Dear design team,

We sell rehabilitation equipment to hospital physiotherapy departments through orthopaedic dealers. They ask for a long leg brace (knee-ankle-foot orthosis) that one ward can share in early gait training, because a made-to-measure brace arrives weeks too late. Please design the medium size for the right leg. We expect to sell 150 a year. It should need no power.

Wearers weigh up to 80 kg. The brace has its own sole, for feet up to 240 mm long. The knee axis must adjust from 360 to 450 mm above the ankle axis, and the thigh support by another 50 mm along the leg. Thigh girths run from 470 to 550 mm and calf girths from 330 to 400 mm. A therapist must change all these fits without tools, with the patient waiting. Every height setting must hold 400 N along the leg.

The ankle should move at least 15° each way, with limits that the therapist can set, and hold 100 N·m at those limits. The toe must not drop in swing. The knee must hold 60 N·m when locked, bend to at least 105° for sitting, and also swing free for later training. Some patients can't straighten the knee, so it must also lock at up to 50° of bend. A hand tool is acceptable for setting the joints' limits.

The brace should weigh no more than 2.7 kg. On the inner side nothing may stand more than 45 mm off the skin at calf or thigh, or it will catch the other leg. It is used indoors, gets sweaty, and is wiped with disinfectant between patients. ISO 22523 applies.

Our dealers' price leaves about €1,200 for manufacture, and no more than €5,000 in total for tooling.

Kind regards,
Head of Product, Rehabilitation

# The design

**1. What loads the brace**

The wearer's 800 N goes through the sole to the floor. The frame carries moments: 100 N·m at the ankle and 60 N·m at the locked knee. The height settings must also hold 400 N along the leg.

I use an upright on each side, so each takes 50 N·m at the ankle and 30 N·m at the knee. A single outer upright would free the inner side, but it loses on stress. The 19 × 6 mm bar steps outward from ankle to calf at 26°, which turns 50 × sin 26° = 22 N·m into torsion. That gives 1.73 × 22,000 / (0.27 × 19 × 6²) ≈ 205 MPa. One bar alone would see about 410 MPa, against a yield stress near 500 MPa for 7075-T6, on every hard step.

**2. Getting the ankle moment into the sole**

A stirrup passes under the heel, and its tongue reaches 128 mm ahead of the ankle. There the floor pushes with 100 / 0.128 = 780 N. At the tongue's 60 mm wide root, 114.5 mm back, that makes 780 × 114.5 / (60 × 4² / 6) ≈ 560 MPa. At the rear limit the spur under the heel takes 100 / 0.038 = 2.63 kN, and its 32 mm wide root 2,630 × 24.5 / (32 × 4² / 6) ≈ 760 MPa. Soft stainless would yield, so the stirrup is grade 420, 4 mm thick, bent soft and then hardened. It lies within the 4 mm midsole. A full-length steel plate would stop the toes bending, so the forefoot has a 2.5 mm PP plate instead, and the tread curves up by 10°.

**3. Ankle limits that can be set**

Each aluminium ankle body has two channels. A pin in each stands on a shoulder of the stirrup, under an M8 screw. The screws move each limit from 20° on its own side to 12° past upright.

At 20° a pin carries 50,000 / (14 × cos 20°) = 3.8 kN. A 6.6 mm ball would see over 9 GPa on a flat. A flat-footed pin on an R8 shoulder 4 mm wide makes a line contact of about √(3,800 × 110,000 / (π × 8 × 4)) = 2 GPa, so I use pins, and harden both faces.

Springs round the rear pins lift the toe. Upright, they give 2 × 4.7 N/mm × 10.7 mm × 14 mm = 1.4 N·m. Foot and shoe need an estimated 0.9 N·m.

**4. Three heights without tools**

Pins in holes would lock firmly, but only in steps. Clamp screws need a key, or knobs that would stand out toward the other leg. I choose flat bars in T-slots, each pressed by an eccentric lever through two disc springs. The springs take up wear and tolerance, and the cam stops 15° past dead centre.

The springs give about 1.4 kN. With friction on both faces of the bar, 400 N needs a coefficient of 400 / (2 × 1,400) = 0.14, even if one side carries it all.

The slides put the knee 345 to 455 mm above the ankle, and move the thigh section by 55 mm. Fully drawn out, 39 mm of bar stays in the calf guide. Less the 5 mm flared mouth and the bar's 2 mm corner, 32 mm resists prying: 50 / 0.032 = 1.6 kN. The calf guides are therefore 7075-T6. The thigh guides see 30 / 0.053 = 0.6 kN, so I take 6061-T6. Bending in both guides' 2.9 mm slot walls is still to be worked out; if they yield, the guides must be wider than 25 mm.

With only a scale to keep to, a therapist could draw a bar right out, and the patient could fall. A cap screw near each bar's free end therefore meets the clamp's lower pressure shoe at the last mark. A pull of 400 N shears its M3 thread with 400 / 5 = 80 MPa. It sits on the bar's middle line, where at most a quarter of the moment is left, and only a hex key under the open lever releases it.

**5. A knee that locks, swings and sits**

A lock that a lever behind the knee releases is quick, but a chair's edge can trip it. I use a ring that drops over the thigh bar and a steel tongue fixed to the shank bar. Held up by a sprung ball, it leaves the knee free from 0 to 120°.

At 30 N·m, bearing at the end of its straight edge, the tongue takes 30 / 0.0305 = 0.98 kN. Its 2 × 19 mm section starts 11.2 mm nearer the pivot and sees 980 × 11.2 / 120 ≈ 92 MPa. The tongue's plate is screwed on at any 10° from 0 to 60°, which sets the locked angle. Its holes lie 30° apart. With taps at the same spacing, a knee that straightens no further than 40° would have to be locked at 60°. The shank bar's six taps lie 20° apart instead, so that two screws find their holes at every 10°. If one screw bears alone, it takes 30 / 0.0155 = 1.9 kN, or 220 MPa in shear, which suits grade 10.9. A wall in the shank bar's head stops the straight knee. It eases away from 16.5 mm off the pivot, where it takes about 1.8 kN.

**6. One thigh cuff for many thighs**

Exchangeable cuffs would fill a cupboard and take time. Instead, a thumb wheel turns a 17-tooth pinion between two racks. These move the front cuff and the rear cuff's outer end 15 mm in opposite directions, in 15 / 8.5 rad = 101° of turn. A bought two-way clutch, rated to hold 4 N·m, stops the thigh turning it back. The estimated load is 2.7 N·m, still to be tested.

The rear cuff's inner end is screwed fast, so the inner upright also takes its share of the knee moment. Two belts close the thigh. At the calf, a lift-out foam filler serves slim legs.

**7. Keeping clear of the other leg**

The levers lie flush in their covers, and only a 2 mm lip at each tip stands out. On the inner thigh that lip is 37.5 mm from the liner's skin face, and at the calf 31 mm.

**8. What 150 a year and €5,000 of tooling allow**

There are eight different printed plastic pieces. Eight injection moulds would exceed the tooling budget, so they are sintered in PA12. That permits deep windows and undercuts, with walls of 1.6 mm on the covers.

Making:
- **Bars, ankle bodies, guides, levers:** milled aluminium, the guides and levers anodised black; the thigh bars are flat bar, bent before milling. Slots end in pockets where the cutter runs out.
- **Pivots and pins:** turned. The pins are hardened and ground on the foot.
- **Stirrup, dials, keepers, belt loops, pressure shoes:** laser-cut; stirrup and ankle loop are also bent.
- **Heel cup and calf shell:** ABS, vacuum-formed over simple lasts and routed.
- **Thigh cuffs, foot plate, strap bands:** ABS for the rear cuff and PP for the rest, cut flat and bent hot.
- **Lock rings, racks, pinion, ankle springs:** rings milled and broached, the pinion hobbed, the racks milled, springs coiled.
- **Pads, sole layers, belts:** cut from EVA, rubber and coated webbing; the calf filler is milled from an EVA block.
- **Bought:** disc springs, clutch, ball plungers, dowels, screws, rivets, hook-and-loop tape.

Assembly:
1. Rivet belt and loop to the heel cup, then cup and foot plate to the stirrup; bond the sole's layers and stitch the forefoot.
2. Fit ankle bodies, bushes, pivot screws and bars; load pins, springs and stop screws.
3. Pad the calf shell, rivet on guides and strap ends, and bond the liners over the rivets.
4. Slide the calf section onto the ankle bars and put in its filler.
5. Build both knees and slide them into the calf guides. Screw the end stops into ankle and shank bars, then fit the calf's spring stacks, levers, pins and covers.
6. Build the thigh section round its pinion and racks, and slide it onto the thigh bars. Fit its end stops, clamps and covers in the same way.

For service, each section slides off when its levers are open and its end stops are unscrewed. One screw frees a calf cover, and behind it the lever pins push out. There are no cables or hoses.

**9. Check against the brief**

| Target | Verdict |
|---|---|
| Knee 360–450 mm above ankle | Met: 345–455 mm |
| Thigh support 50 mm | Met: 55 mm |
| Foot 240 mm | Met: about 265 mm from cup to toe |
| Wearer 80 kg | To be tested, with the sole |
| Thigh 470–550 mm, calf 330–400 mm | To be tested on wearers; estimated 450–570 and 320–420 mm |
| Fits changed without tools | Met: six levers, a thumb wheel, self-gripping belts and a lift-out filler |
| 400 N per height | To be tested; depends on friction |
| Ankle 15° each way, settable | Met: 20° |
| Ankle 100 N·m | To be tested for fatigue; bar 205 MPa, stirrup 560 MPa at the tongue's root, 760 MPa at the spur's and an estimated 660 MPa where it sweeps into the legs; guide walls not worked out |
| No toe drop | To be tested; a stiff foot may need the hard stop |
| Knee 60 N·m locked | To be tested; guide walls not worked out |
| Knee bends 105°, swings free | Met: 120° |
| Locks at up to 50° | Met: at every 10° from 0 to 60° |
| 2.7 kg | To be weighed; estimated 2.2–2.4 kg |
| 45 mm on inner side | Met at the liners: 37.5 mm; not shown on slim or tapering calves, which lie off them. To be measured on wearers: if the gap exceeds 45 − 31 = 14 mm, the inner calf guide must move inward |
| Sweat, disinfectant, ISO 22523 | To be tested, the ABS with alcohol above all, and the bare 7075-T6 with sweat |
| €1,200, tooling €5,000 | Not costed; formed sheet and sintered covers serve it |

Trade-offs, the first two still open:
- At the lowest setting the inner brim is still 304 mm above the knee axis, so short thighs need a smaller size. I must still ask the buyer whether wearers at the 360 mm knee setting have that much thigh; if not, the inner wing must be cut lower.
- Both knee rings must be dropped by hand, and checked before the patient stands, or the knee can fold. That is usual with ring locks; the instructions must demand the check. A red mark on each tongue, seen while its ring is up, isn't in the model yet and must be added.
- Changing the locked angle means moving two screws a side.

design.py (build123d, millimetres) builds the pieces and their assembly, and ends with product, the parts list, where each made piece names the folder of its shop programs. Its other words: bodies: what moves as one, the first standing still; joins: how the copies of a body hold; joints: a tree, each at 0 in the pose drawn; stops: copies that meet at the end of a range; couples: gears, screws, belts and cables; followers: pushed along until they touch; springs: their two ends; order: each copy with the way it comes from, and how far; show: about six seconds of the product at work; carries: the load of its use; yearly: how many are made in a year; spec: the ratings, loads, sizes and flows of such a product; drives: what moves each axis. Part 1 of 3:

FILE: design.py
"""Adjustable knee-ankle-foot orthosis for gait training: medium size, right leg."""

import math
from functools import cache
from math import acos, asin, atan, cos, degrees, pi, radians, sin, sqrt, tan

from build123d import *


# ---- The leg. x points to the toe, y to the inner side; heights along the leg count from the ankle axis.
OUTER, INNER = SIDES = (-1, 1)
ANKLE_Z = 80  # ankle axis over the floor
LEAN = 13  # the uprights lean forward on the ankle's front stops
KNEE_Z = 360
ANKLE_Y, CALF_Y, THIGH_Y = 53, 71.5, 88  # leg's middle to the stirrup's middle, and to the bars' middles in their guides
ANKLE_SWING, KNEE_BEND = 20, 120  # the ankle's range each way from upright, and the knee's
CALF_TRAVEL, KNEE_TRAVEL, THIGH_TRAVEL = (0, 50), (-15, 45), (-50, 5)  # from the setting as drawn

# ---- Standard threads and holes
M3_CLEAR, M3_HEAD, M4_CLEAR = 3.4, 6.4, 4.5
M4_SINK, M3_BUTTON, M3_CAP = 9, 5.7, 5.5  # the countersink for ISO 10642, and the heads of ISO 7380 and ISO 4762
TAPPING_PILOT = 2.3  # for tapping screws 2.9
RIVET_D, RIVET_HOLE, RIVET_CAP, RIVET_CAP_H = 4, 4.1, 10, 1  # tubular rivets with a wide cap at each end, for webbing and plastic
BLIND_HOLE = 3.3  # for blind rivets 3.2
CLINCH_HOLE, CLINCH_ROOM = 4.2, 7  # for self-clinching nuts M3
LEAD_IN = 0.3
SLIP, PLAY = 0.2, 0.5  # between sheets that slide on each other, and where printed or cut edges meet

# ---- Bars
BAR_W, BAR_T, BAR_CORNER = 19, 6, 2  # drawn flat bar, h11
BAR_HOLES = (8, 24)  # from the end at the joint
ANKLE_JOGGLE, THIGH_JOGGLE = (43, 26, 30), (62, 15, 60)  # start over the joint's axis, angle, and inside radius; each ends under its guide's lowest place
TICK_STEP, TICK_L, TICK_R, TICK_DEPTH = 5, 5, 0.5, 0.15  # round-bottomed height scales on the outer face, along the neutral axis
SEAT_W, SEAT_R = BAR_W + 0.15, 3  # the channel that an ankle bar is screwed into

# ---- Pivots, alike at ankles and knees
JOINT_T = 12
PIVOT_D, BUSH_D = 8, 7.96  # H7 holes on a greased bush
PIVOT_HEAD_D, PIVOT_HEAD_H, PIVOT_HEAD_EDGE = 14, 2, 0.8
PIVOT_THREAD, PIVOT_SCREW_L, PIVOT_TIP, RELIEF_D, RELIEF_W = 5, 10, 0.6, 3.8, 1.6  # M5
DRIVER_W, DRIVER_DEPTH = 1.5, 1

# ---- Shoe
OUTSOLE_T, MIDSOLE_T, PLATE_T, INSOLE_T = 2, 4, 2.5, 2  # the sole's layers
SOLE_HEEL = (-58, 31, 33)  # the sole's rear end, its half width there, and its corners
TOE_END, BALL_OUTER, BALL_INNER, WELT = 214, -46, 45, 3  # the sole's tip, its edges at the ball of the foot, and how far it stands out there
FOREFOOT = [(112, BALL_OUTER, 150), (186, BALL_OUTER, 44), (TOE_END, 5, 40), (194, BALL_INNER, 34), (92, BALL_INNER, 80)]
ROCKER_X, ROCKER_R, TOE_SPRING, TOE_SPRING_R = 130, 350, 10, 100  # the tread curves up from the ball of the foot to this angle, and the toe with it
MIDSOLE_END = 176  # it is skived to the rocker, and ends here
HEEL_X, HEEL_SEAT, HEEL_ROUND, HEEL_SPREAD = -24, 17, 22, 5  # the heel's centre; the radius of its flat seat, and of the round up to the wall; the sides' angle in plan
HEEL_WAIST, HEEL_TOP_R, LAST_H = 44, 260, 78  # over the cup's underside: where its flaring wall starts to curve upright, on this radius, up to this height
CUP_END = 98
HEEL_TRIM = [(-75, 73, 0), (-20, 73, 50), (50, 32, 120), (CUP_END, 11, 2)]  # the cup's rim from the side: way ahead of the ankle, height, corner
HEEL_PAD, HEEL_PAD_T = (32, 16, 6), 2  # over the belt's rivets: length, height, corner
STIRRUP_T, STIRRUP_W, STIRRUP_R = 4, 27, 16
TONGUE_ROOT, TONGUE_TIP, TONGUE_R = 30, (128, 11), 5  # the stirrup's tongue takes the ankle's moment to the ball of the foot, with 560 MPa at 100 N m
TONGUE_ROOT_R = 20  # the tongue sweeps into each leg, where every step bends and twists the sheet
SPUR_ROOT, SPUR_TIP = 16, (-38, 11)  # its spur lies under the heel
SOLE_RIVETS, SOLE_SINK = [(-28, 0), (0, -13), (0, 13), (84, 0), (110, -6.5), (110, 6.5)], 6.5  # closed flush under the stirrup
HEAD_R, SHOULDER_W, SHOULDER_H, SHOULDER_TAPER = 9, 36, 3, 20  # the stirrup's head, inside the joint
SHOULDER_ARM, SHOULDER_R = 14, 8
BELT_W, BELT_T, BAND_T = 30, 2, 2
TAPE_T = 1.5  # self-gripping hook and loop, sewn along each belt, so that it closes at any length
TOE_X, TOE_BAND_W = 134, (66, 46)  # the forefoot band's place, and its width at root and tip
TOE_RISE, TOE_R, TOE_SLOPE, TOE_RUN = 21, 28, 25, 40
TOE_BELT_R, TOE_BELT_LAP = 12, 35
TOE_TAB, TOE_RIVET_AT = 22, 8  # the ends of band and belt lie under the plate
TOE_BAND_RIVETS, BELT_RIVETS = (-16, 16), (-7, 7)
INSTEP_X, INSTEP_Z, INSTEP_TILT = 19, 38, 32  # the ankle belt's root; it slants forward over the instep, and so draws the heel into its cup
INSTEP_RISE, INSTEP_R, INSTEP_FOLD_R = 23, (38, 29), 4
INSTEP_SKEW = 12  # the belt folds askew round its loop's bar, so that its loose end stands nearly upright
INSTEP_TAIL, INSTEP_END = [(30, 50, -14), (70, 20, -65)], 5
INSTEP_PAD_W, INSTEP_PAD_T = 42, 4
INSTEP_PAD_FROM, INSTEP_PAD_PAST = 15, 25  # degrees into the first arc, and past the crown; the bare belt from there to the loop is what can be taken up
LOOP_T, LOOP_W, LOOP_TAIL, LOOP_SLOT_W, LOOP_BAR = 2, 40, 8, 6.5, 5  # belt loops, all outside their shells
ANKLE_LOOP_BEND = [(16, LOOP_T, -44)]  # it leans in over the cup's edge
LOOP_NECK, ANKLE_LOOP_SLOT = 12, (7, 33)  # from the loop's bend to the middle of its slot; the slot

# ---- Ankle joint
BODY_R, BODY_TOP, BODY_WALL, BODY_EDGE = 17.5, 50, 6, 0.6
FORK_PLAY = 0.2  # more than the rolled sheet's thickness strays
ANKLE_SLOT_TOP, ANKLE_SEAT = 12, 14  # where the stirrup's slot ends, and the bar starts
CHANNEL_X, CHANNEL_TILT, CHANNEL_D, CHANNEL_END, CHANNEL_THREAD = 13.5, 6, 6.8, 1.5, 18  # two stop channels
STOP_PIN_D, STOP_PIN_L = 6.6, 29  # hardened, and guided by its channel
STEM_D, STEM_L = 4, 27  # the rear pin is turned down to stand inside its spring
SPRING_D, SPRING_WIRE, SPRING_COILS, SPRING_FREE = 6.6, 1.1, 18.5, 42.5  # upright, the pair lifts the toe with 1.4 N m, and up to 2 when screwed in
STOP_SCREW_D, STOP_PITCH, STOP_SCREW_L, NUT_AF, NUT_H = 8, 1.25, 25, 13, 4
STOP_SLOT = (1.2, 2.5)  # for the flat screwdriver
CAP_L, CAP_BORE, CAP_WALL = 5, 7.8, 1

# ---- Height clamps
GUIDE_W, GUIDE_FLOOR, GUIDE_H, GUIDE_PLAY, LIP_GAP = 25, 3, 10.5, 0.15, 15  # a T-slot for the bar
WEB, WEB_POCKET, WINDOW_W = 6, 10, 13
MOUTH_L, MOUTH_FLARE = 5, 0.3  # a calf guide's slots widen at their mouths, so that the bars pry behind the walls' ends
CHEEK, CHEEK_H, EAR, REST = (-10, 19), 14.5, 8, 4  # the cheeks round a spring stack, the ears for the pin, and the posts that the shut lever rests on
LUG_X, LUG_R, LUG_ROOT, CALF_LUG_T, THIGH_LUG_T = 17, 4.5, 3, 3, 2
DISC_D, DISC_BORE, DISC_T, DISC_FREE, DISC_SQUEEZE = 20, 10.2, 1.1, 1.55, 0.3  # DIN 2093 A 20; two in series press with 1.4 kN
SHOE_T, STACK_BORE, SHOE_DROP = 1, 20.3, 0.3  # with the bar out, the lower shoe drops only so far, onto the bore's floor
CAM_R, CAM_THROW, CAM_FLAT = 5, 0.7, 4.8  # open, the cam's flat faces the shoe
CAM_PAST = 15  # shut, the cam is this many degrees past dead centre
LEVER_L, LEVER_T, LEVER_W, LEVER_LIFT, LEVER_LIP = 66, 2, 32, 90, (9, 2)  # the lip: how much of the tip is turned up, and how high
KNUCKLE_W, KNUCKLE_L, BELLY_L = 18.8, 6, 12
LEVER_PIN_D, LEVER_PIN_L, LEVER_HOLE = 4, 26, 4.05  # a slip fit in lever and ears; the cover keeps the pin in
CALF_GUIDE_Z, CALF_GUIDE, CALF_CAMS = 182, (-92, 112), (-75, 84)  # the web's height; the ends and the levers' pins from there
CALF_LUGS, CALF_WINDOWS = (-55, 63), [(8, 40)]  # the floor is whole under the ankle bar, and where the drawn-out shank bar pries
STRAP_ROWS, STRAP_EDGE = (86, 101), 6  # the flange that the shin strap is riveted to
THIGH_GUIDE_Z, THIGH_GUIDE, THIGH_CAM = 604, (-68, 48), -35
THIGH_LUGS, THIGH_WINDOWS = (-42, 27), [(-19, 42)]
COVER_H, COVER_WALL, COVER_TOP = 23.5, 1.6, 1.6
COVER_ROWS = [(0, 0), (10, 0.6), (18, 2.6), (COVER_H, 5.5)]  # height, and how far the sides lean in
COVER_GAP, COVER_BOSS, FLAP_GAP = 0.4, 9.6, 0.3
CALF_COVER_GRIP, THIGH_COVER_GRIP = 2, 10.5  # under each cover's screw
CALF_SCOOP, THIGH_SCOOP = (4.5, 28, 7.5), (30, 13, 5.5)  # a finger's way under the levers' tips: place, radius, depth
CALF_COVER_FRONT, CALF_COVER_R = 24, 11  # at its lower end
SKIRT_EDGE = 1.2  # a calf cover's back runs out on the shell with an edge of this height
CONNECTOR_W, CONNECTOR_R = 48, (10, 10, 12, 12)  # the inner side's cover

# ---- Calf cuff
CALF_T, CALF_BACK = 2.5, 22  # wall; the flat sides end this far behind the uprights
CALF_ROWS = [(80, 30, -17.5, -24), (110, 30, -17.5, -24), (140, 31, -17.5, -25), (170, 35, -18, -28), (200, 45, -19, -38), (230, 56, -21, -54), (260, 61, -23, -64),
             (290, 65, -25, -68), (320, 68, -26, -69)]  # height; depth of the shell's round back; where a cover's face ends, and where its back meets the shell
CALF_RIM = [(-95, 304, 0), (-50, 304, 200), (27, 295, 16)]  # of shell, covers and liners, from the side: it sweeps down to the front
CALF_ARCH = [(22, 91, 10), (-25, 91, 10), (-27, 170, 90), (-58, 219, 40), (-95, 223, 0)]  # the shell's side legs, and the lower edge of its back
CALF_FRONT, NOTCH_R = 24, 8.5
CALF_PAD_T, CALF_LINER_T = 6, 3  # the cuff is 120 wide between its liners
CALF_PAD_X, CALF_PAD_Z, CALF_PAD_TILT = -18, 268, 8  # the pad's axis follows the shell's flare
CALF_PAD_H, CALF_PAD_WRAP = 70, 145
FILLER_BACK, FILLER_R = 34, 51  # a sizing pad for calves of 320 to 375, lifted out for larger ones: its hollow lies so far behind the calf pad's axis
FILLER_W, FILLER_H, FILLER_CORNER, FILLER_RELIEF = 84, 48, 4, 5.5  # a round relief at each side of its dovetail clears the notch's edge
DOVETAIL, FILLER_PLAY = 56, 1  # its dovetail stands in a notch of the calf pad, so many degrees wide, and so far off the shell
CALF_LINER = [(-22, 93, 9), (20, 93, 9), (25, 294, 15), (-29, 300, 5), (-29, 230, 200)]  # over the rivets at each side
BAND_Z, BAND_TILT = 286, 10
BAND_TAIL, BAND_TAIL_EDGES = 27, (-27, 9)  # the band's tail, and the loop's, lie in notches of the shell
BAND_FLAT, BAND_R, BAND_ANGLE, BAND_RUN = 32, 54, 42, 65
BAND_W, BAND_SLOT = (58, 46), (11.5, 13)  # widths at root and tip; the slot's place from the tip, and its length
CALF_LOOP_SLOT, CALF_LOOP_BAR = 30, 7
CALF_BELT_OUT, CALF_BELT_R, CALF_BELT_BACK, WEAVE = 8, (14, 20), 26, 35
CALF_BELT_LAP = 68  # the belt runs through the loop and folds back on itself, so that its tape takes half the pull

# ---- Knee
DISC_R, HEAD_T, HEAD_END, HEAD_NECK = 20, 8, -26, 8  # the shank bar ends in a disc, which is recessed for the thigh bar's eye
EYE_R, EYE_T, EYE_NECK = 9, 4, 8  # the thigh bar's end is lapped, so that the dial lies flush with it
SHIM, KNEE_PLAY, RECESS_R = (14, 0.2), 0.1, 6  # a steel shim ring parts the eye from the disc
BUTTRESS_FRONT, BUTTRESS_R = 15, 3  # under the ring's nub the disc is squared off, to back the stop of the straight knee
BUTTRESS_EASE, BUTTRESS_CROWN = 10, 40  # the stop's face curves away to this angle, on this radius, so that the bar bears short of its edge
DIAL_T, DIAL_TONGUE, LOBE_X, LOBE_R = 2, 33, 20, 6  # only the outer dial has the lobe
DIAL_CIRCLE, DIAL_HOLE, DIAL_STEP = 15.5, 4.1, 30
DIAL_TAPS = (20, 0, -20, -40, -60, -80)  # degrees; two of them meet the dial's holes at every 10 degrees of bend from 0 to 60
RING_H, RING_WALL, RING_LEAD, NUB = 14, 2, 0.5, (3, 6)
RING_PLAY, RING_SIDE_PLAY = 0.15, 0.3  # close where it locks, and easy over the bar's face
PLUNGER_Y, PLUNGER_HOLE, RING_STOP_Y = 39, 2.48, 58  # a sprung ball holds the ring up, under a screw's head; both lie on the bar's neutral axis

# ---- Thigh cuff; heights count from the guide's origin
HOUSING_BACK, HOUSING_FRONT, HOUSING_Y = (-58, -69), 24, (-56, 56)
HOUSING_R, HOUSING_SLOPE, BASE_T = (12, 9, 9, 22), 3.2, 6
FLANGE_X, FLANGE_Y, FLANGE_T, FLANGE_SCREWS = 39, (-48, 49), 4, [(31, -35), (31, 37)]
BEAD_X, BEAD_L, BEAD_R = 31, 56, 3
NOSE_W, NOSE_END, NOSE_H, NOSE_R = 34, -64, 15, 4  # the hood over the guide's mouth
BASE_POCKETS, BASE_POCKET = [(-38, -35), (0, -37), (-40, 35), (0, 37)], (22, 24, 4, 4.5)
CONNECTOR_T, CONNECTOR_WINDOW = 4, (26, 52, 6)
KEY_L, KEY_W, GIRTH_TRAVEL = 45, 6.4, 15  # at the outer side each cuff half slides on two keys
KEEPER_T, KEEPER_L, KEEPER_W = 1, 50, 18  # strips that keep the cuffs on their keys, and clamp the rear one to the inner connector
MODULE, TEETH, PRESSURE, BACKLASH = 1, 17, 20, 0.1  # girth drive
RACK_TEETH, RACK_T, RACK_BACK, RACK_PINS = 25, 4, 11.5, (-13, 0, 13)
PIN_D, PIN_HOLE, CUFF_HOLE, PIN_L = 5, 4.98, 5.1, {"rear": 10, "front": 8}  # dowel pins m6, pressed flush into a rack, pass right through its cuff
KNOB_X, KNOB_D, KNOB_RIM, KNOB_FLUTES = -40, 54, 7, (36, 2.4)  # the girth knob lies under the cover, and its fluted rim stands out at the housing's back
KNOB_WALL, KNOB_HUB, KNOB_BORE, KNOB_FLOOR, KNOB_MOUTH = 2, 17, 6, 2.5, 40
COLLAR_D, COLLAR_H = 31.5, 7  # on the base; it holds the clutch by its keys
SHAFT_D, SHAFT_AF, SHAFT_IN = 8, 6, 6  # the pinion's shaft has two flats, and stands so deep in the clutch
CLUTCH_D, CLUTCH_H, CLUTCH_KEY = 26, 9, (4, 31)  # the knob turns it both ways, and the pinion can't turn it back
ROTOR_D, ROTOR_AF, ROTOR_THREAD = 12, 8, 8
REAR_T, REAR_BACK, REAR_R, REAR_CORNER, REAR_FLAT = 3, 38, 49, 60, 4
REAR_FRONT = (30, 85)  # ahead of the outer and the inner upright
REAR_TOPS = (61, 76, 126)  # at the outer side, the back and the inner wing
REAR_LOW, REAR_ARCH = -58, 50  # the lower edge
WING_FOOT, WING_BEND = 52, 30  # below this height the wing's edge slants back, so that the lower belt closes to a girth of 450
FRONT_T, FRONT_TAIL, FRONT_WRAP = 2, 4, 42
FRONT_FLAT, FRONT_R, FRONT_ANGLE, FRONT_RUN = 58, 90, 40, 71  # undone, the front cuff springs open
FRONT_LOW, FRONT_TOPS = -59, (65, 94)
THIGH_BELTS = [(5, -41, 5), (18, 60, 11)]  # place past the cuff's bend, height and slope
ANCHOR_L, ANCHOR_W, ANCHOR_T = 16, 35, 2.5
FRONT_PAD, FRONT_PAD_T = [(0, -54, 2), (32, -54, 10), (32, 76, 10), (0, 72, 6)], 3  # over the anchors' rivets, from the cuff's bend
THIGH_BELT_RUN = (116, 95)  # the undone belt is folded back on its own hook and loop
THIGH_LOOPS = (-34, 62)  # heights of the two loops on the inner connector; the lower belt laps by 50 at a girth of 450
THIGH_LOOP_SLOT, THIGH_LOOP_GAP, THIGH_LOOP_BAR = 5.5, 5, (6, 4, 1.8)  # room behind and under a loop's bar; its width, height and corner
LOOP_TAB = (10, 8)  # carries the upper loop: how far its top reaches behind the slot, and its foot behind the upright
LINER_T = 4
OUTER_LINER = [(-24, -53, 6), (48, -53, 16), (48, 54, 16), (-24, 54, 10)]
INNER_LINER = [(24, -53, 6), (24, 38, 20), (-18, 84, 40), (-79, 84, 40), (-79, WING_BEND, 40), (-48, -53, 12)]

# ---- Sizes that follow
PLATE_Z = OUTSOLE_T + MIDSOLE_T
GUIDE_BASE = GUIDE_FLOOR + BAR_T / 2
CALF_OUT, THIGH_OUT = CALF_Y - GUIDE_BASE, THIGH_Y - GUIDE_BASE  # the faces that the guides lie on
SLOT_W, SLOT_TOP = BAR_W + GUIDE_PLAY, GUIDE_FLOOR + BAR_T + GUIDE_PLAY
BAR_TOP, DISC_H = GUIDE_FLOOR + BAR_T, DISC_FREE - DISC_SQUEEZE
SHOE_Z = BAR_TOP + SHOE_T + 2 * DISC_H  # the upper shoe, which the cam bears on
CAM_CENTRE = (-CAM_THROW * sin(radians(CAM_PAST)), -CAM_THROW * cos(radians(CAM_PAST)))
LEVER_BACK = CAM_CENTRE[1] + CAM_R
PIN_Z = SHOE_Z + SHOE_T + CAM_R - CAM_CENTRE[1]
EAR_TOP, REST_Z = PIN_Z + EAR / 2, PIN_Z + LEVER_BACK - LEVER_T
THIGH_WEB = THIGH_GUIDE[1] - WEB / 2
KNEE_Y = CALF_Y + HEAD_T - BAR_T / 2  # the face that the dial lies on
KNEE_SLOT = EYE_T + SHIM[1] + KNEE_PLAY
LAP_END = DIAL_TONGUE + PLAY + DIAL_T
RING_LIFT = RING_STOP_Y - M3_BUTTON / 2 - DISC_R - RING_H  # from the disc's rim to the stop screw's head
PITCH, PITCH_R = pi * MODULE, MODULE * TEETH / 2
RACK_X = {"rear": KNOB_X + 6.25 * PITCH, "front": KNOB_X + 11.25 * PITCH}
RACK_PIN_Y = PITCH_R + RACK_BACK / 2
KNOB_Z = CLUTCH_H + PLAY
PINION_Z = RACK_T - BASE_T + SLIP
PINION_L = SHAFT_IN - PINION_Z
FRONT_OUT = THIGH_OUT - BASE_T - SLIP
REAR_OUT = {OUTER: FRONT_OUT - FRONT_T - SLIP, INNER: THIGH_OUT - CONNECTOR_T}
KEEPER_OUT = {OUTER: REAR_OUT[OUTER] - REAR_T - SLIP, INNER: REAR_OUT[INNER] - REAR_T}
KEY_SCREWS = [(x, y) for x in (-LUG_X, LUG_X) for y in THIGH_LUGS]
BASE_UP = (Align.CENTER, Align.CENTER, Align.MIN)
BASE_DOWN = (Align.CENTER, Align.CENTER, Align.MAX)


# ---------------------------------------------------------------- Outlines and bent sheet
def outline(corners):
    """A face through corners (x, y, radius)."""
    with BuildSketch() as face:
        Polygon(*[c[:2] for c in corners], align=None)
        for x, y, radius in corners:
            if radius:
                fillet(face.vertices().sort_by_distance((x, y, 0))[0], radius)
    return face.sketch


def k_factor(radius, t):
    return 0.38 if radius <= t else 0.43 if radius <= 3 * t else 0.5


def bend_zones(path, t):
    """A path lists (straight, inner radius, angle) along X of a flat sheet; a positive angle folds up. Gives each bend's start, end, radius and angle."""
    zones, end = [], 0
    for straight, radius, angle in path:
        start = end + straight
        end = start + radians(abs(angle)) * (radius + k_factor(radius, t) * t)
        zones.append((start, end, radius, angle))
    return zones


def past_bends(path, t):
    return bend_zones(path, t)[-1][1]


def on_sheet(path, t, x):
    """Where the flat's underside at x lies after bending."""
    place, done = Location(), 0
    for start, end, radius, angle in bend_zones(path, t):
        if x <= start:
            break
        centre = radius + t if angle > 0 else -radius
        part = min((x - start) / (end - start), 1)
        place *= Pos(start - done, 0, centre) * Rot(0, -angle * part, 0) * Pos(0, 0, -centre)
        done = min(x, end)
    return place * Pos(x - done, 0, 0)


def strip(path, t, x0, x1, y0, y1, levels=None):
    """A plain strip, bent along the path; or a layer on it, between two levels over its underside."""
    zones, levels = bend_zones(path, t), levels or (0, t)
    marks = [x0, *[x for zone in zones for x in zone[:2] if x0 < x < x1], x1]
    spot = lambda x, z: (on_sheet(path, t, x) * Pos(0, y0, z)).position
    edges = [Edge.make_line(*[spot(x, z) for z in levels]) for x in (x0, x1)]
    for a, b in zip(marks, marks[1:]):
        curved = any(start < (a + b) / 2 < end for start, end, *_ in zones)
        for z in levels:
            edges.append(Edge.make_three_point_arc(spot(a, z), spot((a + b) / 2, z), spot(b, z)) if curved else Edge.make_line(spot(a, z), spot(b, z)))
    return Solid.extrude(Face(Wire.combine(edges)[0]), (0, y1 - y0, 0))


def bent(flat, path, t, levels=None):
    """The flat blank, bent along the path, with its edges square to the sheet; or a layer on it."""
    zones, box, face, (low, high) = bend_zones(path, t), flat.bounding_box(), flat.face(), levels or (0, t)
    borders = [x for zone in zones for x in zone[:2]]

    def laid(edge, z):
        points = [edge @ (k / 10) for k in range(11)]
        if not any(start < points[5].X < end for start, end, *_ in zones):
            return edge.moved(on_sheet(path, t, points[5].X) * Pos(-points[5].X, 0, z))
        spots = [(on_sheet(path, t, p.X) * Pos(0, p.Y, z)).position for p in points]
        level = all(abs(p.Y - points[0].Y) < 1e-6 for p in points)
        return Edge.make_three_point_arc(*spots[::5]) if level else Edge.make_spline(spots, parameters=list(range(11)))

    knife = []
    for edge in face.edges():
        parts = [edge]
        for x in borders:
            crosses = lambda e: e.bounding_box().min.X + 1e-4 < x < e.bounding_box().max.X - 1e-4
            parts = [q for p in parts for q in (p.split(Plane.YZ.offset(x), Keep.ALL) if crosses(p) else [p])]
        knife += [Face.make_surface_from_curves(laid(p, low - 0.5), laid(p, high + 0.5)) for p in parts]
    sheet = strip(path, t, box.min.X - 1, box.max.X + 1, box.min.Y - 1, box.max.Y + 1, levels)
    cuts = Compound([Shell(group) for group in Face.sew_faces(knife)])
    return min(sheet.split(cuts, Keep.ALL), key=lambda solid: abs(solid.volume - face.area * (high - low)))


def cut_sheet(flat, t, path=()):
    with BuildPart() as piece:
        if path:
            add(bent(flat, path, t))
        else:
            extrude(flat, t, dir=(0, 0, 1))
    return piece.part


def belt_flat(x0, x1, width, holes=()):
    with BuildSketch() as flat:
        with Locations(((x0 + x1) / 2, 0)):
            RectangleRounded(x1 - x0, width, 3)
        for at in holes:
            with Locations(at):
                Circle(RIVET_HOLE / 2, mode=Mode.SUBTRACT)
    return flat.sketch


def tape(path, ends, under=False):
    """Hook and loop, sewn on a belt's or band's upper face, or under it."""
    with BuildPart() as facing:
        add(strip(path, BELT_T, *ends, -BELT_W / 2, BELT_W / 2, (-TAPE_T, 0) if under else (BELT_T, BELT_T + TAPE_T)))
    return facing.part


def counterbored(centres, d, z0, z1):
    """Round cutters from z0 to z1."""
    with BuildPart() as cutters:
        with Locations(*[(x, y, z0) for x, y in centres]):
            Cylinder(d / 2, z1 - z0, align=BASE_UP)
    return cutters.part


# ---------------------------------------------------------------- Shoe
TOE_BAND_Y, TOE_BELT_Y = BALL_INNER - WELT - TOE_TAB, BALL_OUTER + WELT + TOE_TAB  # both turn up at the plate's edge
TOE_BAND_PATH = [(TOE_TAB, BAND_T, 90), (TOE_RISE, TOE_R, 90 + TOE_SLOPE)]
TOE_LAP_R = TOE_R + BAND_T + 2 * TAPE_T
_across = TOE_BAND_Y - TOE_BELT_Y + 2 * TOE_TAB + BAND_T + BELT_T - TOE_R - TOE_BELT_R  # between the centres of their arches
_up = (TOE_LAP_R - TOE_BELT_R - _across * sin(radians(TOE_SLOPE))) / cos(radians(TOE_SLOPE))
TOE_BELT_PATH = [(TOE_TAB, BELT_T, 90), (TOE_RISE + _up, TOE_BELT_R, 90 - TOE_SLOPE),
                 (_across * cos(radians(TOE_SLOPE)) - _up * sin(radians(TOE_SLOPE)), TOE_LAP_R, TOE_BELT_LAP)]
TOE_BAND_L, TOE_BELT_L = past_bends(TOE_BAND_PATH, BAND_T) + TOE_RUN, past_bends(TOE_BELT_PATH, BELT_T) + 4
TOE_PATCH, TOE_TAPE = (TOE_BAND_L - 62, TOE_BAND_L - 2), (TOE_BELT_L - 67, TOE_BELT_L - 2)  # where each tape starts and ends
TOE_RIVETS = [(TOE_X + x, TOE_BAND_Y + TOE_RIVET_AT) for x in TOE_BAND_RIVETS] + [(TOE_X + x, TOE_BELT_Y - TOE_RIVET_AT) for x in BELT_RIVETS]
OUTSOLE_PATH = [(ROCKER_X, ROCKER_R, TOE_SPRING)]
_toe_bend = ROCKER_X + MIDSOLE_T / tan(radians(TOE_SPRING)) + (ROCKER_R - TOE_SPRING_R - PLATE_T) * tan(radians(TOE_SPRING / 2))  # past it, the plate lies on the outsole
PLATE_PATH, INSOLE_PATH = [(_toe_bend, TOE_SPRING_R, TOE_SPRING)], [(_toe_bend, TOE_SPRING_R - INSOLE_T, TOE_SPRING)]
HEEL_DRAFT = degrees(atan(sin(radians(HEEL_SPREAD)) / tan(radians(INSTEP_TILT))))  # at which the slanted belt lies flat on both walls
INSTEP_SPLAY = degrees(asin(sin(radians(HEEL_DRAFT)) / cos(radians(INSTEP_TILT))))
heel_wall = lambda z: HEEL_SEAT + HEEL_ROUND / cos(radians(HEEL_DRAFT)) + (z - HEEL_ROUND) * tan(radians(HEEL_DRAFT))
INSTEP_Y = heel_wall(INSTEP_Z - PLATE_Z) / cos(radians(HEEL_SPREAD)) + (INSTEP_X - HEEL_X) * tan(radians(HEEL_SPREAD))
INSTEP = Pos(INSTEP_X, 0, INSTEP_Z) * Rot(0, INSTEP_TILT, 0)
CUP_WALLS = {s: INSTEP * Pos(0, s * INSTEP_Y) * Rot(-s * INSTEP_SPLAY, 0, 0) * Plane.ZX.location for s in SIDES}  # on the cup's outside: X up the belt, Z to the inner side
ANKLE_LOOP_AT = CUP_WALLS[INNER] * Rot(0, 0, -INSTEP_SKEW)
ANKLE_SLOT_X = ANKLE_LOOP_BEND[0][0] + LOOP_NECK
ANKLE_BELT_AT = CUP_WALLS[OUTER] * Pos(0, 0, -BELT_T)


def instep_path():
    """Up from the outer wall, over the instep, and down to the loop's bar."""
    near, far = INSTEP_R
    path = [(INSTEP_RISE, near, 90 + INSTEP_SPLAY)]
    crown = (INSTEP.inverse() * ANKLE_BELT_AT * on_sheet(path, BELT_T, past_bends(path, BELT_T))).position
    bar = (INSTEP.inverse() * ANKLE_LOOP_AT * on_sheet(ANKLE_LOOP_BEND, LOOP_T, ANKLE_SLOT_X + INSTEP_FOLD_R + BELT_T) * Pos(0, 0, LOOP_T / 2)).position
    return path + [(bar.Y - INSTEP_FOLD_R - far - BELT_T - crown.Y, far, 90)], crown.Z - far - BELT_T - bar.Z + bar.X * tan(radians(INSTEP_SKEW))


INSTEP_PATH, INSTEP_DROP = instep_path()
FOLD_X, FOLD_PATH = past_bends(INSTEP_PATH, BELT_T) + INSTEP_DROP, [(0, INSTEP_FOLD_R, -180)]
INSTEP_L = FOLD_X + past_bends(INSTEP_TAIL, BELT_T) + INSTEP_END
INSTEP_TAPE = (INSTEP_RISE + 10, INSTEP_L - 3)
INSTEP_PAD_PATH = [(2, INSTEP_R[0] - INSTEP_PAD_T, INSTEP_PATH[0][2] - INSTEP_PAD_FROM), (INSTEP_PATH[1][0], INSTEP_R[1] - INSTEP_PAD_T, INSTEP_PAD_PAST)]
INSTEP_PAD_AT = ANKLE_BELT_AT * on_sheet(INSTEP_PATH, BELT_T, INSTEP_RISE + radians(INSTEP_PAD_FROM) * (INSTEP_R[0] + BELT_T / 2)) * Pos(-INSTEP_PAD_PATH[0][0], 0, BELT_T)
STIRRUP_LEG = ANKLE_Z - PLATE_Z - STIRRUP_R
STIRRUP_PATH = [(STIRRUP_LEG, STIRRUP_R, 90), (2 * (ANKLE_Y - STIRRUP_R) - STIRRUP_T, STIRRUP_R, 90)]
STIRRUP_SPAN = past_bends(STIRRUP_PATH, STIRRUP_T) + STIRRUP_LEG  # pivot to pivot in the flat
STIRRUP_SINKS = [on_sheet(STIRRUP_PATH, STIRRUP_T, STIRRUP_SPAN / 2 + y) * Pos(0, -x) * Rot(180, 0, 0) for x, y in SOLE_RIVETS]
CUP_RIVETS, PLATE_RIVETS = [p for p in SOLE_RIVETS if p[0] < CUP_END], [p for p in SOLE_RIVETS if p[0] > CUP_END]


@cache
def sole_flat(inset=0):
    end, half, corner = SOLE_HEEL
    with BuildSketch() as sole:
        add(outline([(end, -half, corner), *FOREFOOT, (end, half, corner)]))
        if inset:
            offset(amount=-inset)
    return sole.sketch


def stirrup_plan(play=0):
    """The strap under the heel with its spur and tongue, seen from above."""
    leg, root = STIRRUP_W / 2, ANKLE_Y - STIRRUP_T
    side = [(*SPUR_TIP, TONGUE_R), (-leg, SPUR_ROOT, TONGUE_R), (-leg, root, 0), (leg, root, 0), (leg, TONGUE_ROOT, TONGUE_ROOT_R), (*TONGUE_TIP, TONGUE_R)]
    with BuildSketch() as plan:
        add(outline([(x, -y, r) for x, y, r in side] + side[::-1]))
        if play:
            offset(amount=play, kind=Kind.INTERSECTION)
    return plan.sketch


def midsole_flat(heel=False):
    """In two pieces, behind the stirrup and ahead of it, with room for the ends of toe band and belt."""
    with BuildSketch() as layer:
        add(sole_flat())
        add(stirrup_plan(PLAY), mode=Mode.SUBTRACT)
        for y, width in ((TOE_BAND_Y, TOE_BAND_W[0]), (TOE_BELT_Y, BELT_W)):
            with Locations((TOE_X, y + math.copysign(TOE_TAB - PLAY, y))):
                RectangleRounded(width + 2 * PLAY, 2 * TOE_TAB, 3, mode=Mode.SUBTRACT)
        split(bisect_by=Plane.YZ.offset(MIDSOLE_END), keep=Keep.BOTTOM)
    with BuildSketch() as flat:
        add(layer.faces().sort_by(Axis.X)[0 if heel else -1])
    return flat.sketch


def foot_plate_flat():
    with BuildSketch() as flat:
        add(sole_flat(WELT))
        split(bisect_by=Plane.YZ.offset(CUP_END + PLAY))
        with Locations(*PLATE_RIVETS, *TOE_RIVETS):
            Circle(RIVET_HOLE / 2, mode=Mode.SUBTRACT)
    return flat.sketch


def insole_flat():
    """Covers the forefoot, and the cup's floor to where its sides start to rise."""
    r = HEEL_SEAT + 5
    edge = lambda x: r + (x - HEEL_X) * tan(radians(HEEL_SPREAD))
    side = [(HEEL_X - r, edge(HEEL_X - r), r - 1), (CUP_END, edge(CUP_END), 20), (TOE_END, TOE_END - CUP_END, 0)]
    with BuildSketch() as flat:
        add(sole_flat(WELT + SLIP))
        add(outline([(x, -y, r) for x, y, r in side] + side[::-1]), mode=Mode.INTERSECT)
    return flat.sketch


def make_outsole():
    return cut_sheet(sole_flat(), OUTSOLE_T, OUTSOLE_PATH)


def make_midsole():
    with BuildPart() as midsole:
        extrude(midsole_flat(), MIDSOLE_T, dir=(0, 0, 1))
        with BuildSketch(Plane.XZ):
            Rectangle(ROCKER_X, ROCKER_R, align=Align.MIN)
            with Locations((ROCKER_X, ROCKER_R)):
                Circle(ROCKER_R)
        extrude(amount=ANKLE_Y, both=True, mode=Mode.INTERSECT)
    return midsole.part


def make_heel_midsole():
    return cut_sheet(midsole_flat(heel=True), MIDSOLE_T)


def make_insole():
    return cut_sheet(insole_flat(), INSOLE_T, INSOLE_PATH)


def stirrup_flat(pivot_d=PIVOT_D):
    """X runs down the outer leg; the toe lies toward -Y."""
    leg, wide = STIRRUP_W / 2, SHOULDER_W / 2
    centre = Vector(0, SHOULDER_ARM).rotate(Axis.Z, -CHANNEL_TILT)
    side = [(centre.X, wide, 0), (centre.X + SHOULDER_H, wide, 8), (SHOULDER_TAPER, leg, 30), (STIRRUP_SPAN / 2, leg, 0)]
    with BuildSketch() as flat:
        with Locations(*[(centre.X, s * centre.Y) for s in SIDES]):
            Circle(SHOULDER_R)
        with Locations((centre.X - SHOULDER_R, 0)):
            Rectangle(2 * SHOULDER_R, SHOULDER_W, mode=Mode.INTERSECT)
        Circle(HEAD_R)
        add(outline([(x, -y, r) for x, y, r in side] + side[::-1]))
        fillet([v for v in flat.vertices() if v.X < 0 and abs(abs(v.Y) - wide) < 0.01], 0.5)
        fillet([v for v in flat.vertices() if v.X < 0 and abs(Vector(v).length - HEAD_R) < 0.01 and abs(v.Y) > 1], 4)
        Circle(pivot_d / 2, mode=Mode.SUBTRACT)
        mirror(about=Plane.YZ.offset(STIRRUP_SPAN / 2))
        with Locations(Pos(STIRRUP_SPAN / 2, 0) * Rot(0, 0, -90)):
            add(stirrup_plan())
    return flat.sketch


def make_stirrup():
    with BuildPart() as stirrup:
        add(cut_sheet(stirrup_flat(), STIRRUP_T, STIRRUP_PATH))
        with Locations(*STIRRUP_SINKS):
            CounterSinkHole(RIVET_HOLE / 2, SOLE_SINK / 2, 2 * STIRRUP_T, counter_sink_angle=90)
    return stirrup.part


def make_foot_plate():
    """Carries the toe band and belt. Ahead of the stirrup's tongue it bends with the toes."""
    return cut_sheet(foot_plate_flat(), PLATE_T, PLATE_PATH)


def heel_last(wall=0):
    """The heel cup's outer body, or with a wall the last that it is formed over: round at the back, spreading toward the ball of the foot."""
    out, length = Vector(1, 0).rotate(Axis.Z, -HEEL_DRAFT), CUP_END - HEEL_X + 20
    low, high = Vector(HEEL_SEAT, HEEL_ROUND), Vector(heel_wall(HEEL_WAIST), HEEL_WAIST) - out * HEEL_TOP_R
    top = (high.X + sqrt((HEEL_TOP_R - wall) ** 2 - (LAST_H - high.Y) ** 2), LAST_H)
    with BuildSketch() as half:
        with BuildLine():
            Polyline(top, (0, LAST_H), (0, wall), (HEEL_SEAT, wall))
            round_up = RadiusArc((HEEL_SEAT, wall), low + out * (HEEL_ROUND - wall), wall - HEEL_ROUND)
            side = Line(round_up @ 1, high + out * (HEEL_TOP_R - wall))
            RadiusArc(side @ 1, top, wall - HEEL_TOP_R)
        make_face()
    centre = Vector(HEEL_X, 0, PLATE_Z)
    sections = {s: Pos(centre) * Rot(0, 0, s * (90 + HEEL_SPREAD)) * Plane.XZ.location * half.face() for s in SIDES}
    runs = {s: Vector(length, 0).rotate(Axis.Z, s * HEEL_SPREAD) for s in SIDES}
    with BuildPart() as last:
        with BuildSketch(Plane(centre)):
            Polygon((0, 0), runs[OUTER], runs[INNER], align=None)
        extrude(amount=LAST_H)
        if wall:
            split(bisect_by=Plane.XY.offset(PLATE_Z + wall))
        for s in SIDES:
            extrude(sections[s], length, dir=runs[s])
        revolve(sections[INNER], Axis(centre, (0, 0, 1)), 180 - 2 * HEEL_SPREAD)
    return last.part


def heel_trim(low=0):
    return outline([(HEEL_TRIM[0][0], low, 0), (CUP_END, low, 0), *HEEL_TRIM[::-1]])


def make_heel_cup():
    """Vacuum-formed, and trimmed so that its rim sweeps down to the ball of the foot."""
    with BuildPart() as cup:
        add(heel_last())
        add(heel_last(PLATE_T), mode=Mode.SUBTRACT)
        extrude(Plane.XZ * heel_trim(), 2 * ANKLE_Y, both=True, mode=Mode.INTERSECT)
        add(counterbored(CUP_RIVETS, RIVET_HOLE, 0, 2 * PLATE_Z), mode=Mode.SUBTRACT)
        with Locations(*[wall * Pos(0, y) for wall in CUP_WALLS.values() for y in BELT_RIVETS]):
            Cylinder(RIVET_HOLE / 2, 4 * PLATE_T, mode=Mode.SUBTRACT)
    return cup.part


def heel_pad_flat():
    with BuildSketch() as flat:
        RectangleRounded(*HEEL_PAD)
    return flat.sketch


def make_heel_pad():
    return cut_sheet(heel_pad_flat(), HEEL_PAD_T)


def toe_band_flat():
    crest = TOE_TAB + TOE_RISE + TOE_R
    side = [(0, TOE_BAND_W[0] / 2, 3), (crest, TOE_BAND_W[0] / 2, 60), (TOE_BAND_L, TOE_BAND_W[1] / 2, 10)]
    with BuildSketch() as flat:
        add(outline([(x, -y, r) for x, y, r in side] + side[::-1]))
        with Locations(*[(TOE_RIVET_AT, y) for y in TOE_BAND_RIVETS]):
            Circle(RIVET_HOLE / 2, mode=Mode.SUBTRACT)
    return flat.sketch


def make_toe_band():
    return cut_sheet(toe_band_flat(), BAND_T, TOE_BAND_PATH)


def toe_belt_flat():
    return belt_flat(0, TOE_BELT_L, BELT_W, [(TOE_RIVET_AT, y) for y in BELT_RIVETS])


def make_toe_belt():
    return cut_sheet(toe_belt_flat(), BELT_T, TOE_BELT_PATH)


def ankle_belt_flat():
    return belt_flat(-RIVET_CAP, INSTEP_L, BELT_W, [(0, y) for y in BELT_RIVETS])


def instep_layer(flat, levels=None):
    """The belt or its tape: the arch, the skewed fold round the loop's bar, and the loose end."""
    turn, fold_l = Rot(0, 0, INSTEP_SKEW), past_bends(FOLD_PATH, BELT_T)
    lead = BELT_W / 2 * tan(radians(INSTEP_SKEW)) + 1
    stretch = lambda x0, x1: flat & Pos((x0 + x1) / 2, 0) * Face.make_rect(x1 - x0, 2 * BELT_W)
    fold = on_sheet(INSTEP_PATH, BELT_T, FOLD_X) * turn
    tail = fold * on_sheet(FOLD_PATH, BELT_T, fold_l) * Pos(-fold_l, 0) * turn.inverse()
    with BuildPart() as layer:
        add(bent(stretch(-BELT_W, FOLD_X - lead), INSTEP_PATH, BELT_T, levels))
        add(fold * bent(turn.inverse() * Pos(-FOLD_X, 0) * stretch(FOLD_X - lead, FOLD_X + fold_l + lead), FOLD_PATH, BELT_T, levels))
        add(tail * bent(Pos(-FOLD_X, 0) * stretch(FOLD_X + fold_l + lead, INSTEP_L + 1), INSTEP_TAIL, BELT_T, levels))
    return layer.part


def make_ankle_belt():
    return instep_layer(ankle_belt_flat())


def make_ankle_tape():
    return instep_layer(belt_flat(*INSTEP_TAPE, BELT_W), (-TAPE_T, 0))


def instep_pad_flat():
    end, half = past_bends(INSTEP_PAD_PATH, INSTEP_PAD_T) + 2, INSTEP_PAD_W / 2
    return outline([(0, -half, 12), (end, -half, 12), (end, half, 12), (0, half, 12)])


def make_instep_pad():
    return cut_sheet(instep_pad_flat(), INSTEP_PAD_T, INSTEP_PAD_PATH)


def ankle_loop_flat():
    """Its slot lies where the skewed fold passes."""
    end = ANKLE_SLOT_X + ANKLE_LOOP_SLOT[0] / 2 + LOOP_BAR
    fold = (ANKLE_LOOP_AT.inverse() * ANKLE_BELT_AT * on_sheet(INSTEP_PATH, BELT_T, FOLD_X)).position
    aside = fold.Y - past_bends(FOLD_PATH, BELT_T) * tan(radians(INSTEP_SKEW)) * (90 - ANKLE_LOOP_BEND[0][2] - INSTEP_SPLAY) / 180
    with BuildSketch() as flat:
        with Locations(((end - LOOP_TAIL) / 2, aside)):
            RectangleRounded(end + LOOP_TAIL, LOOP_W, 5)
        with Locations((ANKLE_SLOT_X, aside)):
            RectangleRounded(*ANKLE_LOOP_SLOT, 1, mode=Mode.SUBTRACT)
        with Locations(*[Rot(0, 0, INSTEP_SKEW) * Pos(0, y) for y in BELT_RIVETS]):
            Circle(RIVET_HOLE / 2, mode=Mode.SUBTRACT)
    return flat.sketch


def make_ankle_loop():
    return cut_sheet(ankle_loop_flat(), LOOP_T, ANKLE_LOOP_BEND)


# ---------------------------------------------------------------- Ankle joint
def channel(end, s=0):
    """A place on the front (1) or rear (-1) stop channel, Z up the channel, in the ankle body."""
    return Rot(0, 0, -end * CHANNEL_TILT) * Pos(end * CHANNEL_X, 0, 0) * Rot(-90, 0, 0) * Pos(0, 0, s)


def pin_rise(end, lean):
    """How far up its channel a pin stands on the stirrup's shoulder, which pushes it straight along the channel."""
    return SHOULDER_R + end * SHOULDER_ARM * sin(radians(lean))


FRONT_TIP = pin_rise(1, LEAN) + STOP_PIN_L  # the screws' tips
REAR_TIP = pin_rise(-1, -ANKLE_SWING) + STOP_PIN_L
SPRING_SEAT = pin_rise(-1, LEAN) + STOP_PIN_L - STEM_L
SPRING_L = REAR_TIP - SPRING_SEAT


def ankle_plan():
    corner, inside = ((channel(1, BODY_TOP) * Pos(x, 0, 0)).position for x in (BODY_WALL, -NUT_AF))
    touch = (corner.normalized() * BODY_R).rotate(Axis.Z, -degrees(acos(BODY_R / corner.length)))
    side = [(touch.X, touch.Y, 0), (corner.X, corner.Y, 1), (inside.X, inside.Y, 0)]
    with BuildSketch() as plan:
        add(outline(side + [(-x, y, r) for x, y, r in side[::-1]]))
        Circle(BODY_R)
    return plan.sketch


def seat_plan(start):
    with BuildSketch() as seat:
        with Locations((0, start + 25)):
            RectangleRounded(SEAT_W, 50, SEAT_R)
    return seat.sketch


def pivot_bore(z0, z1):
    """Reamed H7, with a lead-in at both ends."""
    r = PIVOT_D / 2
    with BuildPart() as bore:
        with BuildSketch(Plane.XZ):
            Polygon((0, z0), (r + LEAD_IN, z0), (r, z0 + LEAD_IN), (r, z1 - LEAD_IN), (r + LEAD_IN, z1), (0, z1), align=None)
        revolve(axis=Axis.Z)
    return bore.part


def make_ankle_body():
    """Double-channel joint: a fork for the stirrup, a seat for the bar, a stop channel at each side."""
    half = JOINT_T / 2
    with BuildPart() as body:
        extrude(ankle_plan(), half, both=True)
        chamfer(body.edges().group_by(Axis.Z)[0] + body.edges().group_by(Axis.Z)[-1], BODY_EDGE)
        extrude(seat_plan(ANKLE_SEAT), BAR_T, dir=(0, 0, 1), mode=Mode.SUBTRACT)
        add(counterbored([(0, ANKLE_SEAT + y) for y in BAR_HOLES], 4, -half, half), mode=Mode.SUBTRACT)  # M4
        add(pivot_bore(-half, half), mode=Mode.SUBTRACT)
        for end in (1, -1):
            with Locations(channel(end, CHANNEL_END)):
                Cylinder(CHANNEL_D / 2, 2 * BODY_TOP, align=BASE_UP, mode=Mode.SUBTRACT)
                Cone(0, CHANNEL_D / 2, 0.3 * CHANNEL_D, align=BASE_DOWN, mode=Mode.SUBTRACT)
            with Locations(channel(end, BODY_TOP - CHANNEL_THREAD)):
                Cylinder(STOP_SCREW_D / 2, BODY_TOP, align=BASE_UP, mode=Mode.SUBTRACT)  # M8
        with Locations((0, ANKLE_SLOT_TOP - BODY_R)):
            Box(4 * BODY_R, 2 * BODY_R, STIRRUP_T + FORK_PLAY, mode=Mode.SUBTRACT)
    return body.part


def pivot_head(shank):
    """A slotted head on z = 0 over a turned shank, given as (radius, z) from the head to the tip."""
    r = PIVOT_HEAD_D / 2
    with BuildPart() as pivot:
        with BuildSketch(Plane.XZ):
            Polygon((0, PIVOT_HEAD_H), (0, shank[-1][1]), *shank[::-1], (r, 0), (r, PIVOT_HEAD_H - PIVOT_HEAD_EDGE), (r - PIVOT_HEAD_EDGE, PIVOT_HEAD_H), align=None)
        revolve(axis=Axis.Z)
        with Locations((0, 0, PIVOT_HEAD_H)):
            Box(DRIVER_W, 2 * PIVOT_HEAD_D, DRIVER_DEPTH, align=BASE_DOWN, mode=Mode.SUBTRACT)
    return pivot.part


def pivot_bush(length):
    r = BUSH_D / 2
    with BuildPart() as bush:
        add(pivot_head([(r, 0), (r, LEAD_IN - length), (r - LEAD_IN, -length)]))
        Cylinder(PIVOT_THREAD / 2, 3 * length, mode=Mode.SUBTRACT)  # M5
    return bush.part


def make_pivot_bush():
    return pivot_bush(JOINT_T)


def make_knee_bush():
    return pivot_bush(HEAD_T + DIAL_T)


def make_pivot_screw():
    r, neck = PIVOT_THREAD / 2, RELIEF_D / 2
    return pivot_head([(neck, 0), (neck, -RELIEF_W), (r, -RELIEF_W), (r, PIVOT_TIP - PIVOT_SCREW_L), (r - PIVOT_TIP, -PIVOT_SCREW_L)])


def ring_of(outside, bore, height):
    with BuildPart() as ring:
        Cylinder(outside / 2, height, align=BASE_UP)
        Cylinder(bore / 2, height, align=BASE_UP, mode=Mode.SUBTRACT)
    return ring.part


def make_stop_pin():
    with BuildPart() as pin:
        Cylinder(STOP_PIN_D / 2, STOP_PIN_L, align=BASE_UP)
        chamfer(pin.edges().filter_by(GeomType.CIRCLE), LEAD_IN)
    return pin.part

def make_spring_pin():
    """The spring stands on its head, and its stem is the hard stop."""
    with BuildPart() as pin:
        Cylinder(STOP_PIN_D / 2, STOP_PIN_L - STEM_L, align=BASE_UP)
        Cylinder(STEM_D / 2, STOP_PIN_L, align=BASE_UP)
        chamfer(pin.edges().group_by(Axis.Z)[0] + pin.edges().group_by(Axis.Z)[-1], LEAD_IN)
    return pin.part


def make_ankle_spring():
    return ring_of(SPRING_D, SPRING_D - 2 * SPRING_WIRE, SPRING_L)


# ---------------------------------------------------------------- Bars: X along the bar from its joint, Z outward
def joggle(step, at, angle, radius, **_):
    slant = (step - (2 * radius + BAR_T) * (1 - cos(radians(angle)))) / sin(radians(angle))
    return [(at, radius, angle), (slant, radius, -angle)]


def scale_ticks(reading, travel):
    return [reading + x for x in range(travel[0], travel[1] + 1, TICK_STEP)]


def end_stop_at(cam, web, travel):
    """How far from the bar's free end a cap screw's head meets the clamp's lower shoe at the last mark."""
    return abs(cam - web) - WEB / 2 - (travel[1] - travel[0]) - (DISC_D + M3_CAP) / 2


ANKLE_BAR = dict(start=0, length=CALF_GUIDE_Z - WEB / 2 + CALF_TRAVEL[0] - ANKLE_SEAT, ticks=scale_ticks(CALF_GUIDE_Z + CALF_GUIDE[0] - ANKLE_SEAT + TICK_R, CALF_TRAVEL),
                 stop=end_stop_at(CALF_CAMS[0], 0, CALF_TRAVEL), step=CALF_Y - ANKLE_Y - BAR_T / 2, at=ANKLE_JOGGLE[0] - ANKLE_SEAT, angle=ANKLE_JOGGLE[1], radius=ANKLE_JOGGLE[2])
SHANK_BAR = dict(start=0, length=KNEE_Z - CALF_GUIDE_Z - WEB / 2 + KNEE_TRAVEL[0], ticks=scale_ticks(KNEE_Z - CALF_RIM[0][1], KNEE_TRAVEL),
                 stop=end_stop_at(CALF_CAMS[1], 0, KNEE_TRAVEL), step=0)
THIGH_BAR = dict(start=-EYE_R - 1, length=THIGH_GUIDE_Z + THIGH_WEB - WEB / 2 + THIGH_TRAVEL[0] - KNEE_Z, ticks=scale_ticks(THIGH_GUIDE_Z + THIGH_GUIDE[0] - KNEE_Z, THIGH_TRAVEL),
                 stop=end_stop_at(THIGH_CAM, THIGH_WEB, THIGH_TRAVEL), step=THIGH_Y - KNEE_Y + EYE_T - BAR_T / 2, at=THIGH_JOGGLE[0], angle=THIGH_JOGGLE[1], radius=THIGH_JOGGLE[2])


def bar_plan(start, length, **_):
    with BuildSketch() as plan:
        with Locations(((start + length) / 2, 0)):
            Rectangle(length - start, BAR_W)
        chamfer(plan.vertices(), BAR_CORNER)
    return plan.sketch


def upright(start, length, ticks, stop, step, **bends):
    """Flat bar that steps outward. Its outer face has the scale, and a lead-in for the clamp's shoe."""
    face = step + BAR_T
    with BuildPart() as bar:
        add(strip(joggle(step, **bends) if step else [], BAR_T, start, 2 * length, -BAR_W / 2, BAR_W / 2))
        extrude(bar_plan(start, length), step + 2 * BAR_T, both=True, mode=Mode.INTERSECT)
        with BuildSketch(Plane.XZ):
            with Locations((length, face)):
                RegularPolygon(BAR_CORNER, 4)
        extrude(amount=BAR_W, both=True, mode=Mode.SUBTRACT)
        with Locations(*[Pos(x, 0, face + TICK_R - TICK_DEPTH) * Rot(90, 0, 0) for x in ticks]):
            Cylinder(TICK_R, TICK_L, mode=Mode.SUBTRACT)
            with Locations(*[(0, 0, s * TICK_L / 2) for s in SIDES]):
                Sphere(TICK_R, mode=Mode.SUBTRACT)
        add(counterbored([(length - stop, 0)], 3, step, face), mode=Mode.SUBTRACT)  # M3, for the end stop
    return bar.part


def make_ankle_bar():
    with BuildPart() as bar:
        add(upright(**ANKLE_BAR))
        with Locations(*[(x, 0, BAR_T) for x in BAR_HOLES]):
            CounterSinkHole(M4_CLEAR / 2, M4_SINK / 2, counter_sink_angle=90)
    return bar.part


def eye_plan(length):
    """The thigh bar's round end; it is eased near the pivot, so that the knee's stops bear further out."""
    corner = Vector(EYE_NECK, BAR_W / 2)
    touch = (corner.normalized() * EYE_R).rotate(Axis.Z, degrees(acos(EYE_R / corner.length)))
    far = touch + (corner - touch).normalized() * length
    with BuildSketch() as plan:
        Polygon((touch.X, -touch.Y), (far.X, -far.Y), far, touch, align=None)
        Circle(EYE_R)
    return plan.sketch


def make_thigh_bar():
    """Its lower end is the knee's upper head."""
    with BuildPart() as bar:
        add(upright(**THIGH_BAR))
        extrude(eye_plan(2 * THIGH_BAR["length"]), 2 * BAR_W, both=True, mode=Mode.INTERSECT)
        with BuildSketch(Plane.XZ):
            with Locations((0, EYE_T + BAR_T)):
                RectangleRounded(2 * LAP_END, 2 * BAR_T, DIAL_T)
        extrude(amount=BAR_W, both=True, mode=Mode.SUBTRACT)
        add(pivot_bore(0, EYE_T), mode=Mode.SUBTRACT)
        add(counterbored([(PLUNGER_Y, 0)], PLUNGER_HOLE, 0, BAR_T), mode=Mode.SUBTRACT)
        add(counterbored([(RING_STOP_Y, 0)], 3, 0, BAR_T), mode=Mode.SUBTRACT)  # M3
    return bar.part


# ---------------------------------------------------------------- Height clamps: Y up the leg, Z outward
CALF_CLAMP = dict(ends=CALF_GUIDE, web=0, cams=CALF_CAMS, lugs=CALF_LUGS, lug_t=CALF_LUG_T, lug_hole=BLIND_HOLE, windows=CALF_WINDOWS, strap=STRAP_ROWS, flare=MOUTH_FLARE)
THIGH_CLAMP = dict(ends=THIGH_GUIDE, web=THIGH_WEB, cams=(THIGH_CAM,), lugs=THIGH_LUGS, lug_t=THIGH_LUG_T, lug_hole=M3_CLEAR, windows=THIGH_WINDOWS)


def mouths(ends, web, **_):
    """Each open end of a guide, with the face of the web that its bar stops on."""
    return [(end, web + (WEB / 2 if end > web else -WEB / 2)) for end in ends if abs(end - web) > WEB]


def along_lever(cam, web, near, far):
    """The lower and upper end of a stretch that counts from a lever's pin toward its tip."""
    return sorted(cam + (1 if cam < web else -1) * y for y in (near, far))


def strap_flange(rows):
    with BuildSketch() as plan:
        with Locations((0, sum(rows) / 2)):
            RectangleRounded(2 * (LUG_X + STRAP_EDGE), rows[1] - rows[0] + 2 * STRAP_EDGE, STRAP_EDGE)
    return plan.sketch


def guide_plan(ends, lugs=(), strap=(), **_):
    with BuildSketch() as plan:
        with Locations((0, sum(ends) / 2)):
            RectangleRounded(GUIDE_W, ends[1] - ends[0], 1)
        for y in lugs:
            with Locations((0, y)):
                SlotCenterToCenter(2 * LUG_X, 2 * LUG_R)
        if strap:
            add(strap_flange(strap))
        if lugs:
            fillet([v for v in plan.vertices() if abs(abs(v.X) - GUIDE_W / 2) < 0.01 and ends[0] + 2 < v.Y < ends[1] - 2], LUG_ROOT)
    return plan.sketch


def side_plan(spans, gap):
    """Stretches of both of a guide's sides, with a gap between them."""
    with BuildSketch() as plan:
        for low, high in spans:
            with Locations(*[(s * (GUIDE_W + gap) / 4, (low + high) / 2) for s in SIDES]):
                Rectangle((GUIDE_W - gap) / 2, high - low)
    return plan.sketch


def web_pocket(mouth, stop):
    """The lips end short of the web, so that the slot's cutter can run out."""
    with BuildSketch() as pocket:
        with Locations((0, stop + (WEB_POCKET if mouth > stop else -WEB_POCKET) / 2)):
            RectangleRounded(SLOT_W, WEB_POCKET, SEAT_R)
    return pocket.sketch


def mouth_plan(mouth, stop, flare):
    side = [(SLOT_W / 2, mouth - math.copysign(MOUTH_L, mouth - stop), 0), (SLOT_W / 2 + flare, mouth, 0)]
    return outline(side + [(-x, y, r) for x, y, r in side[::-1]])


def window_plan(windows):
    with BuildSketch() as plan:
        for low, high in windows:
            with Locations((0, (low + high) / 2)):
                SlotOverall(high - low, WINDOW_W, rotation=90)
    return plan.sketch
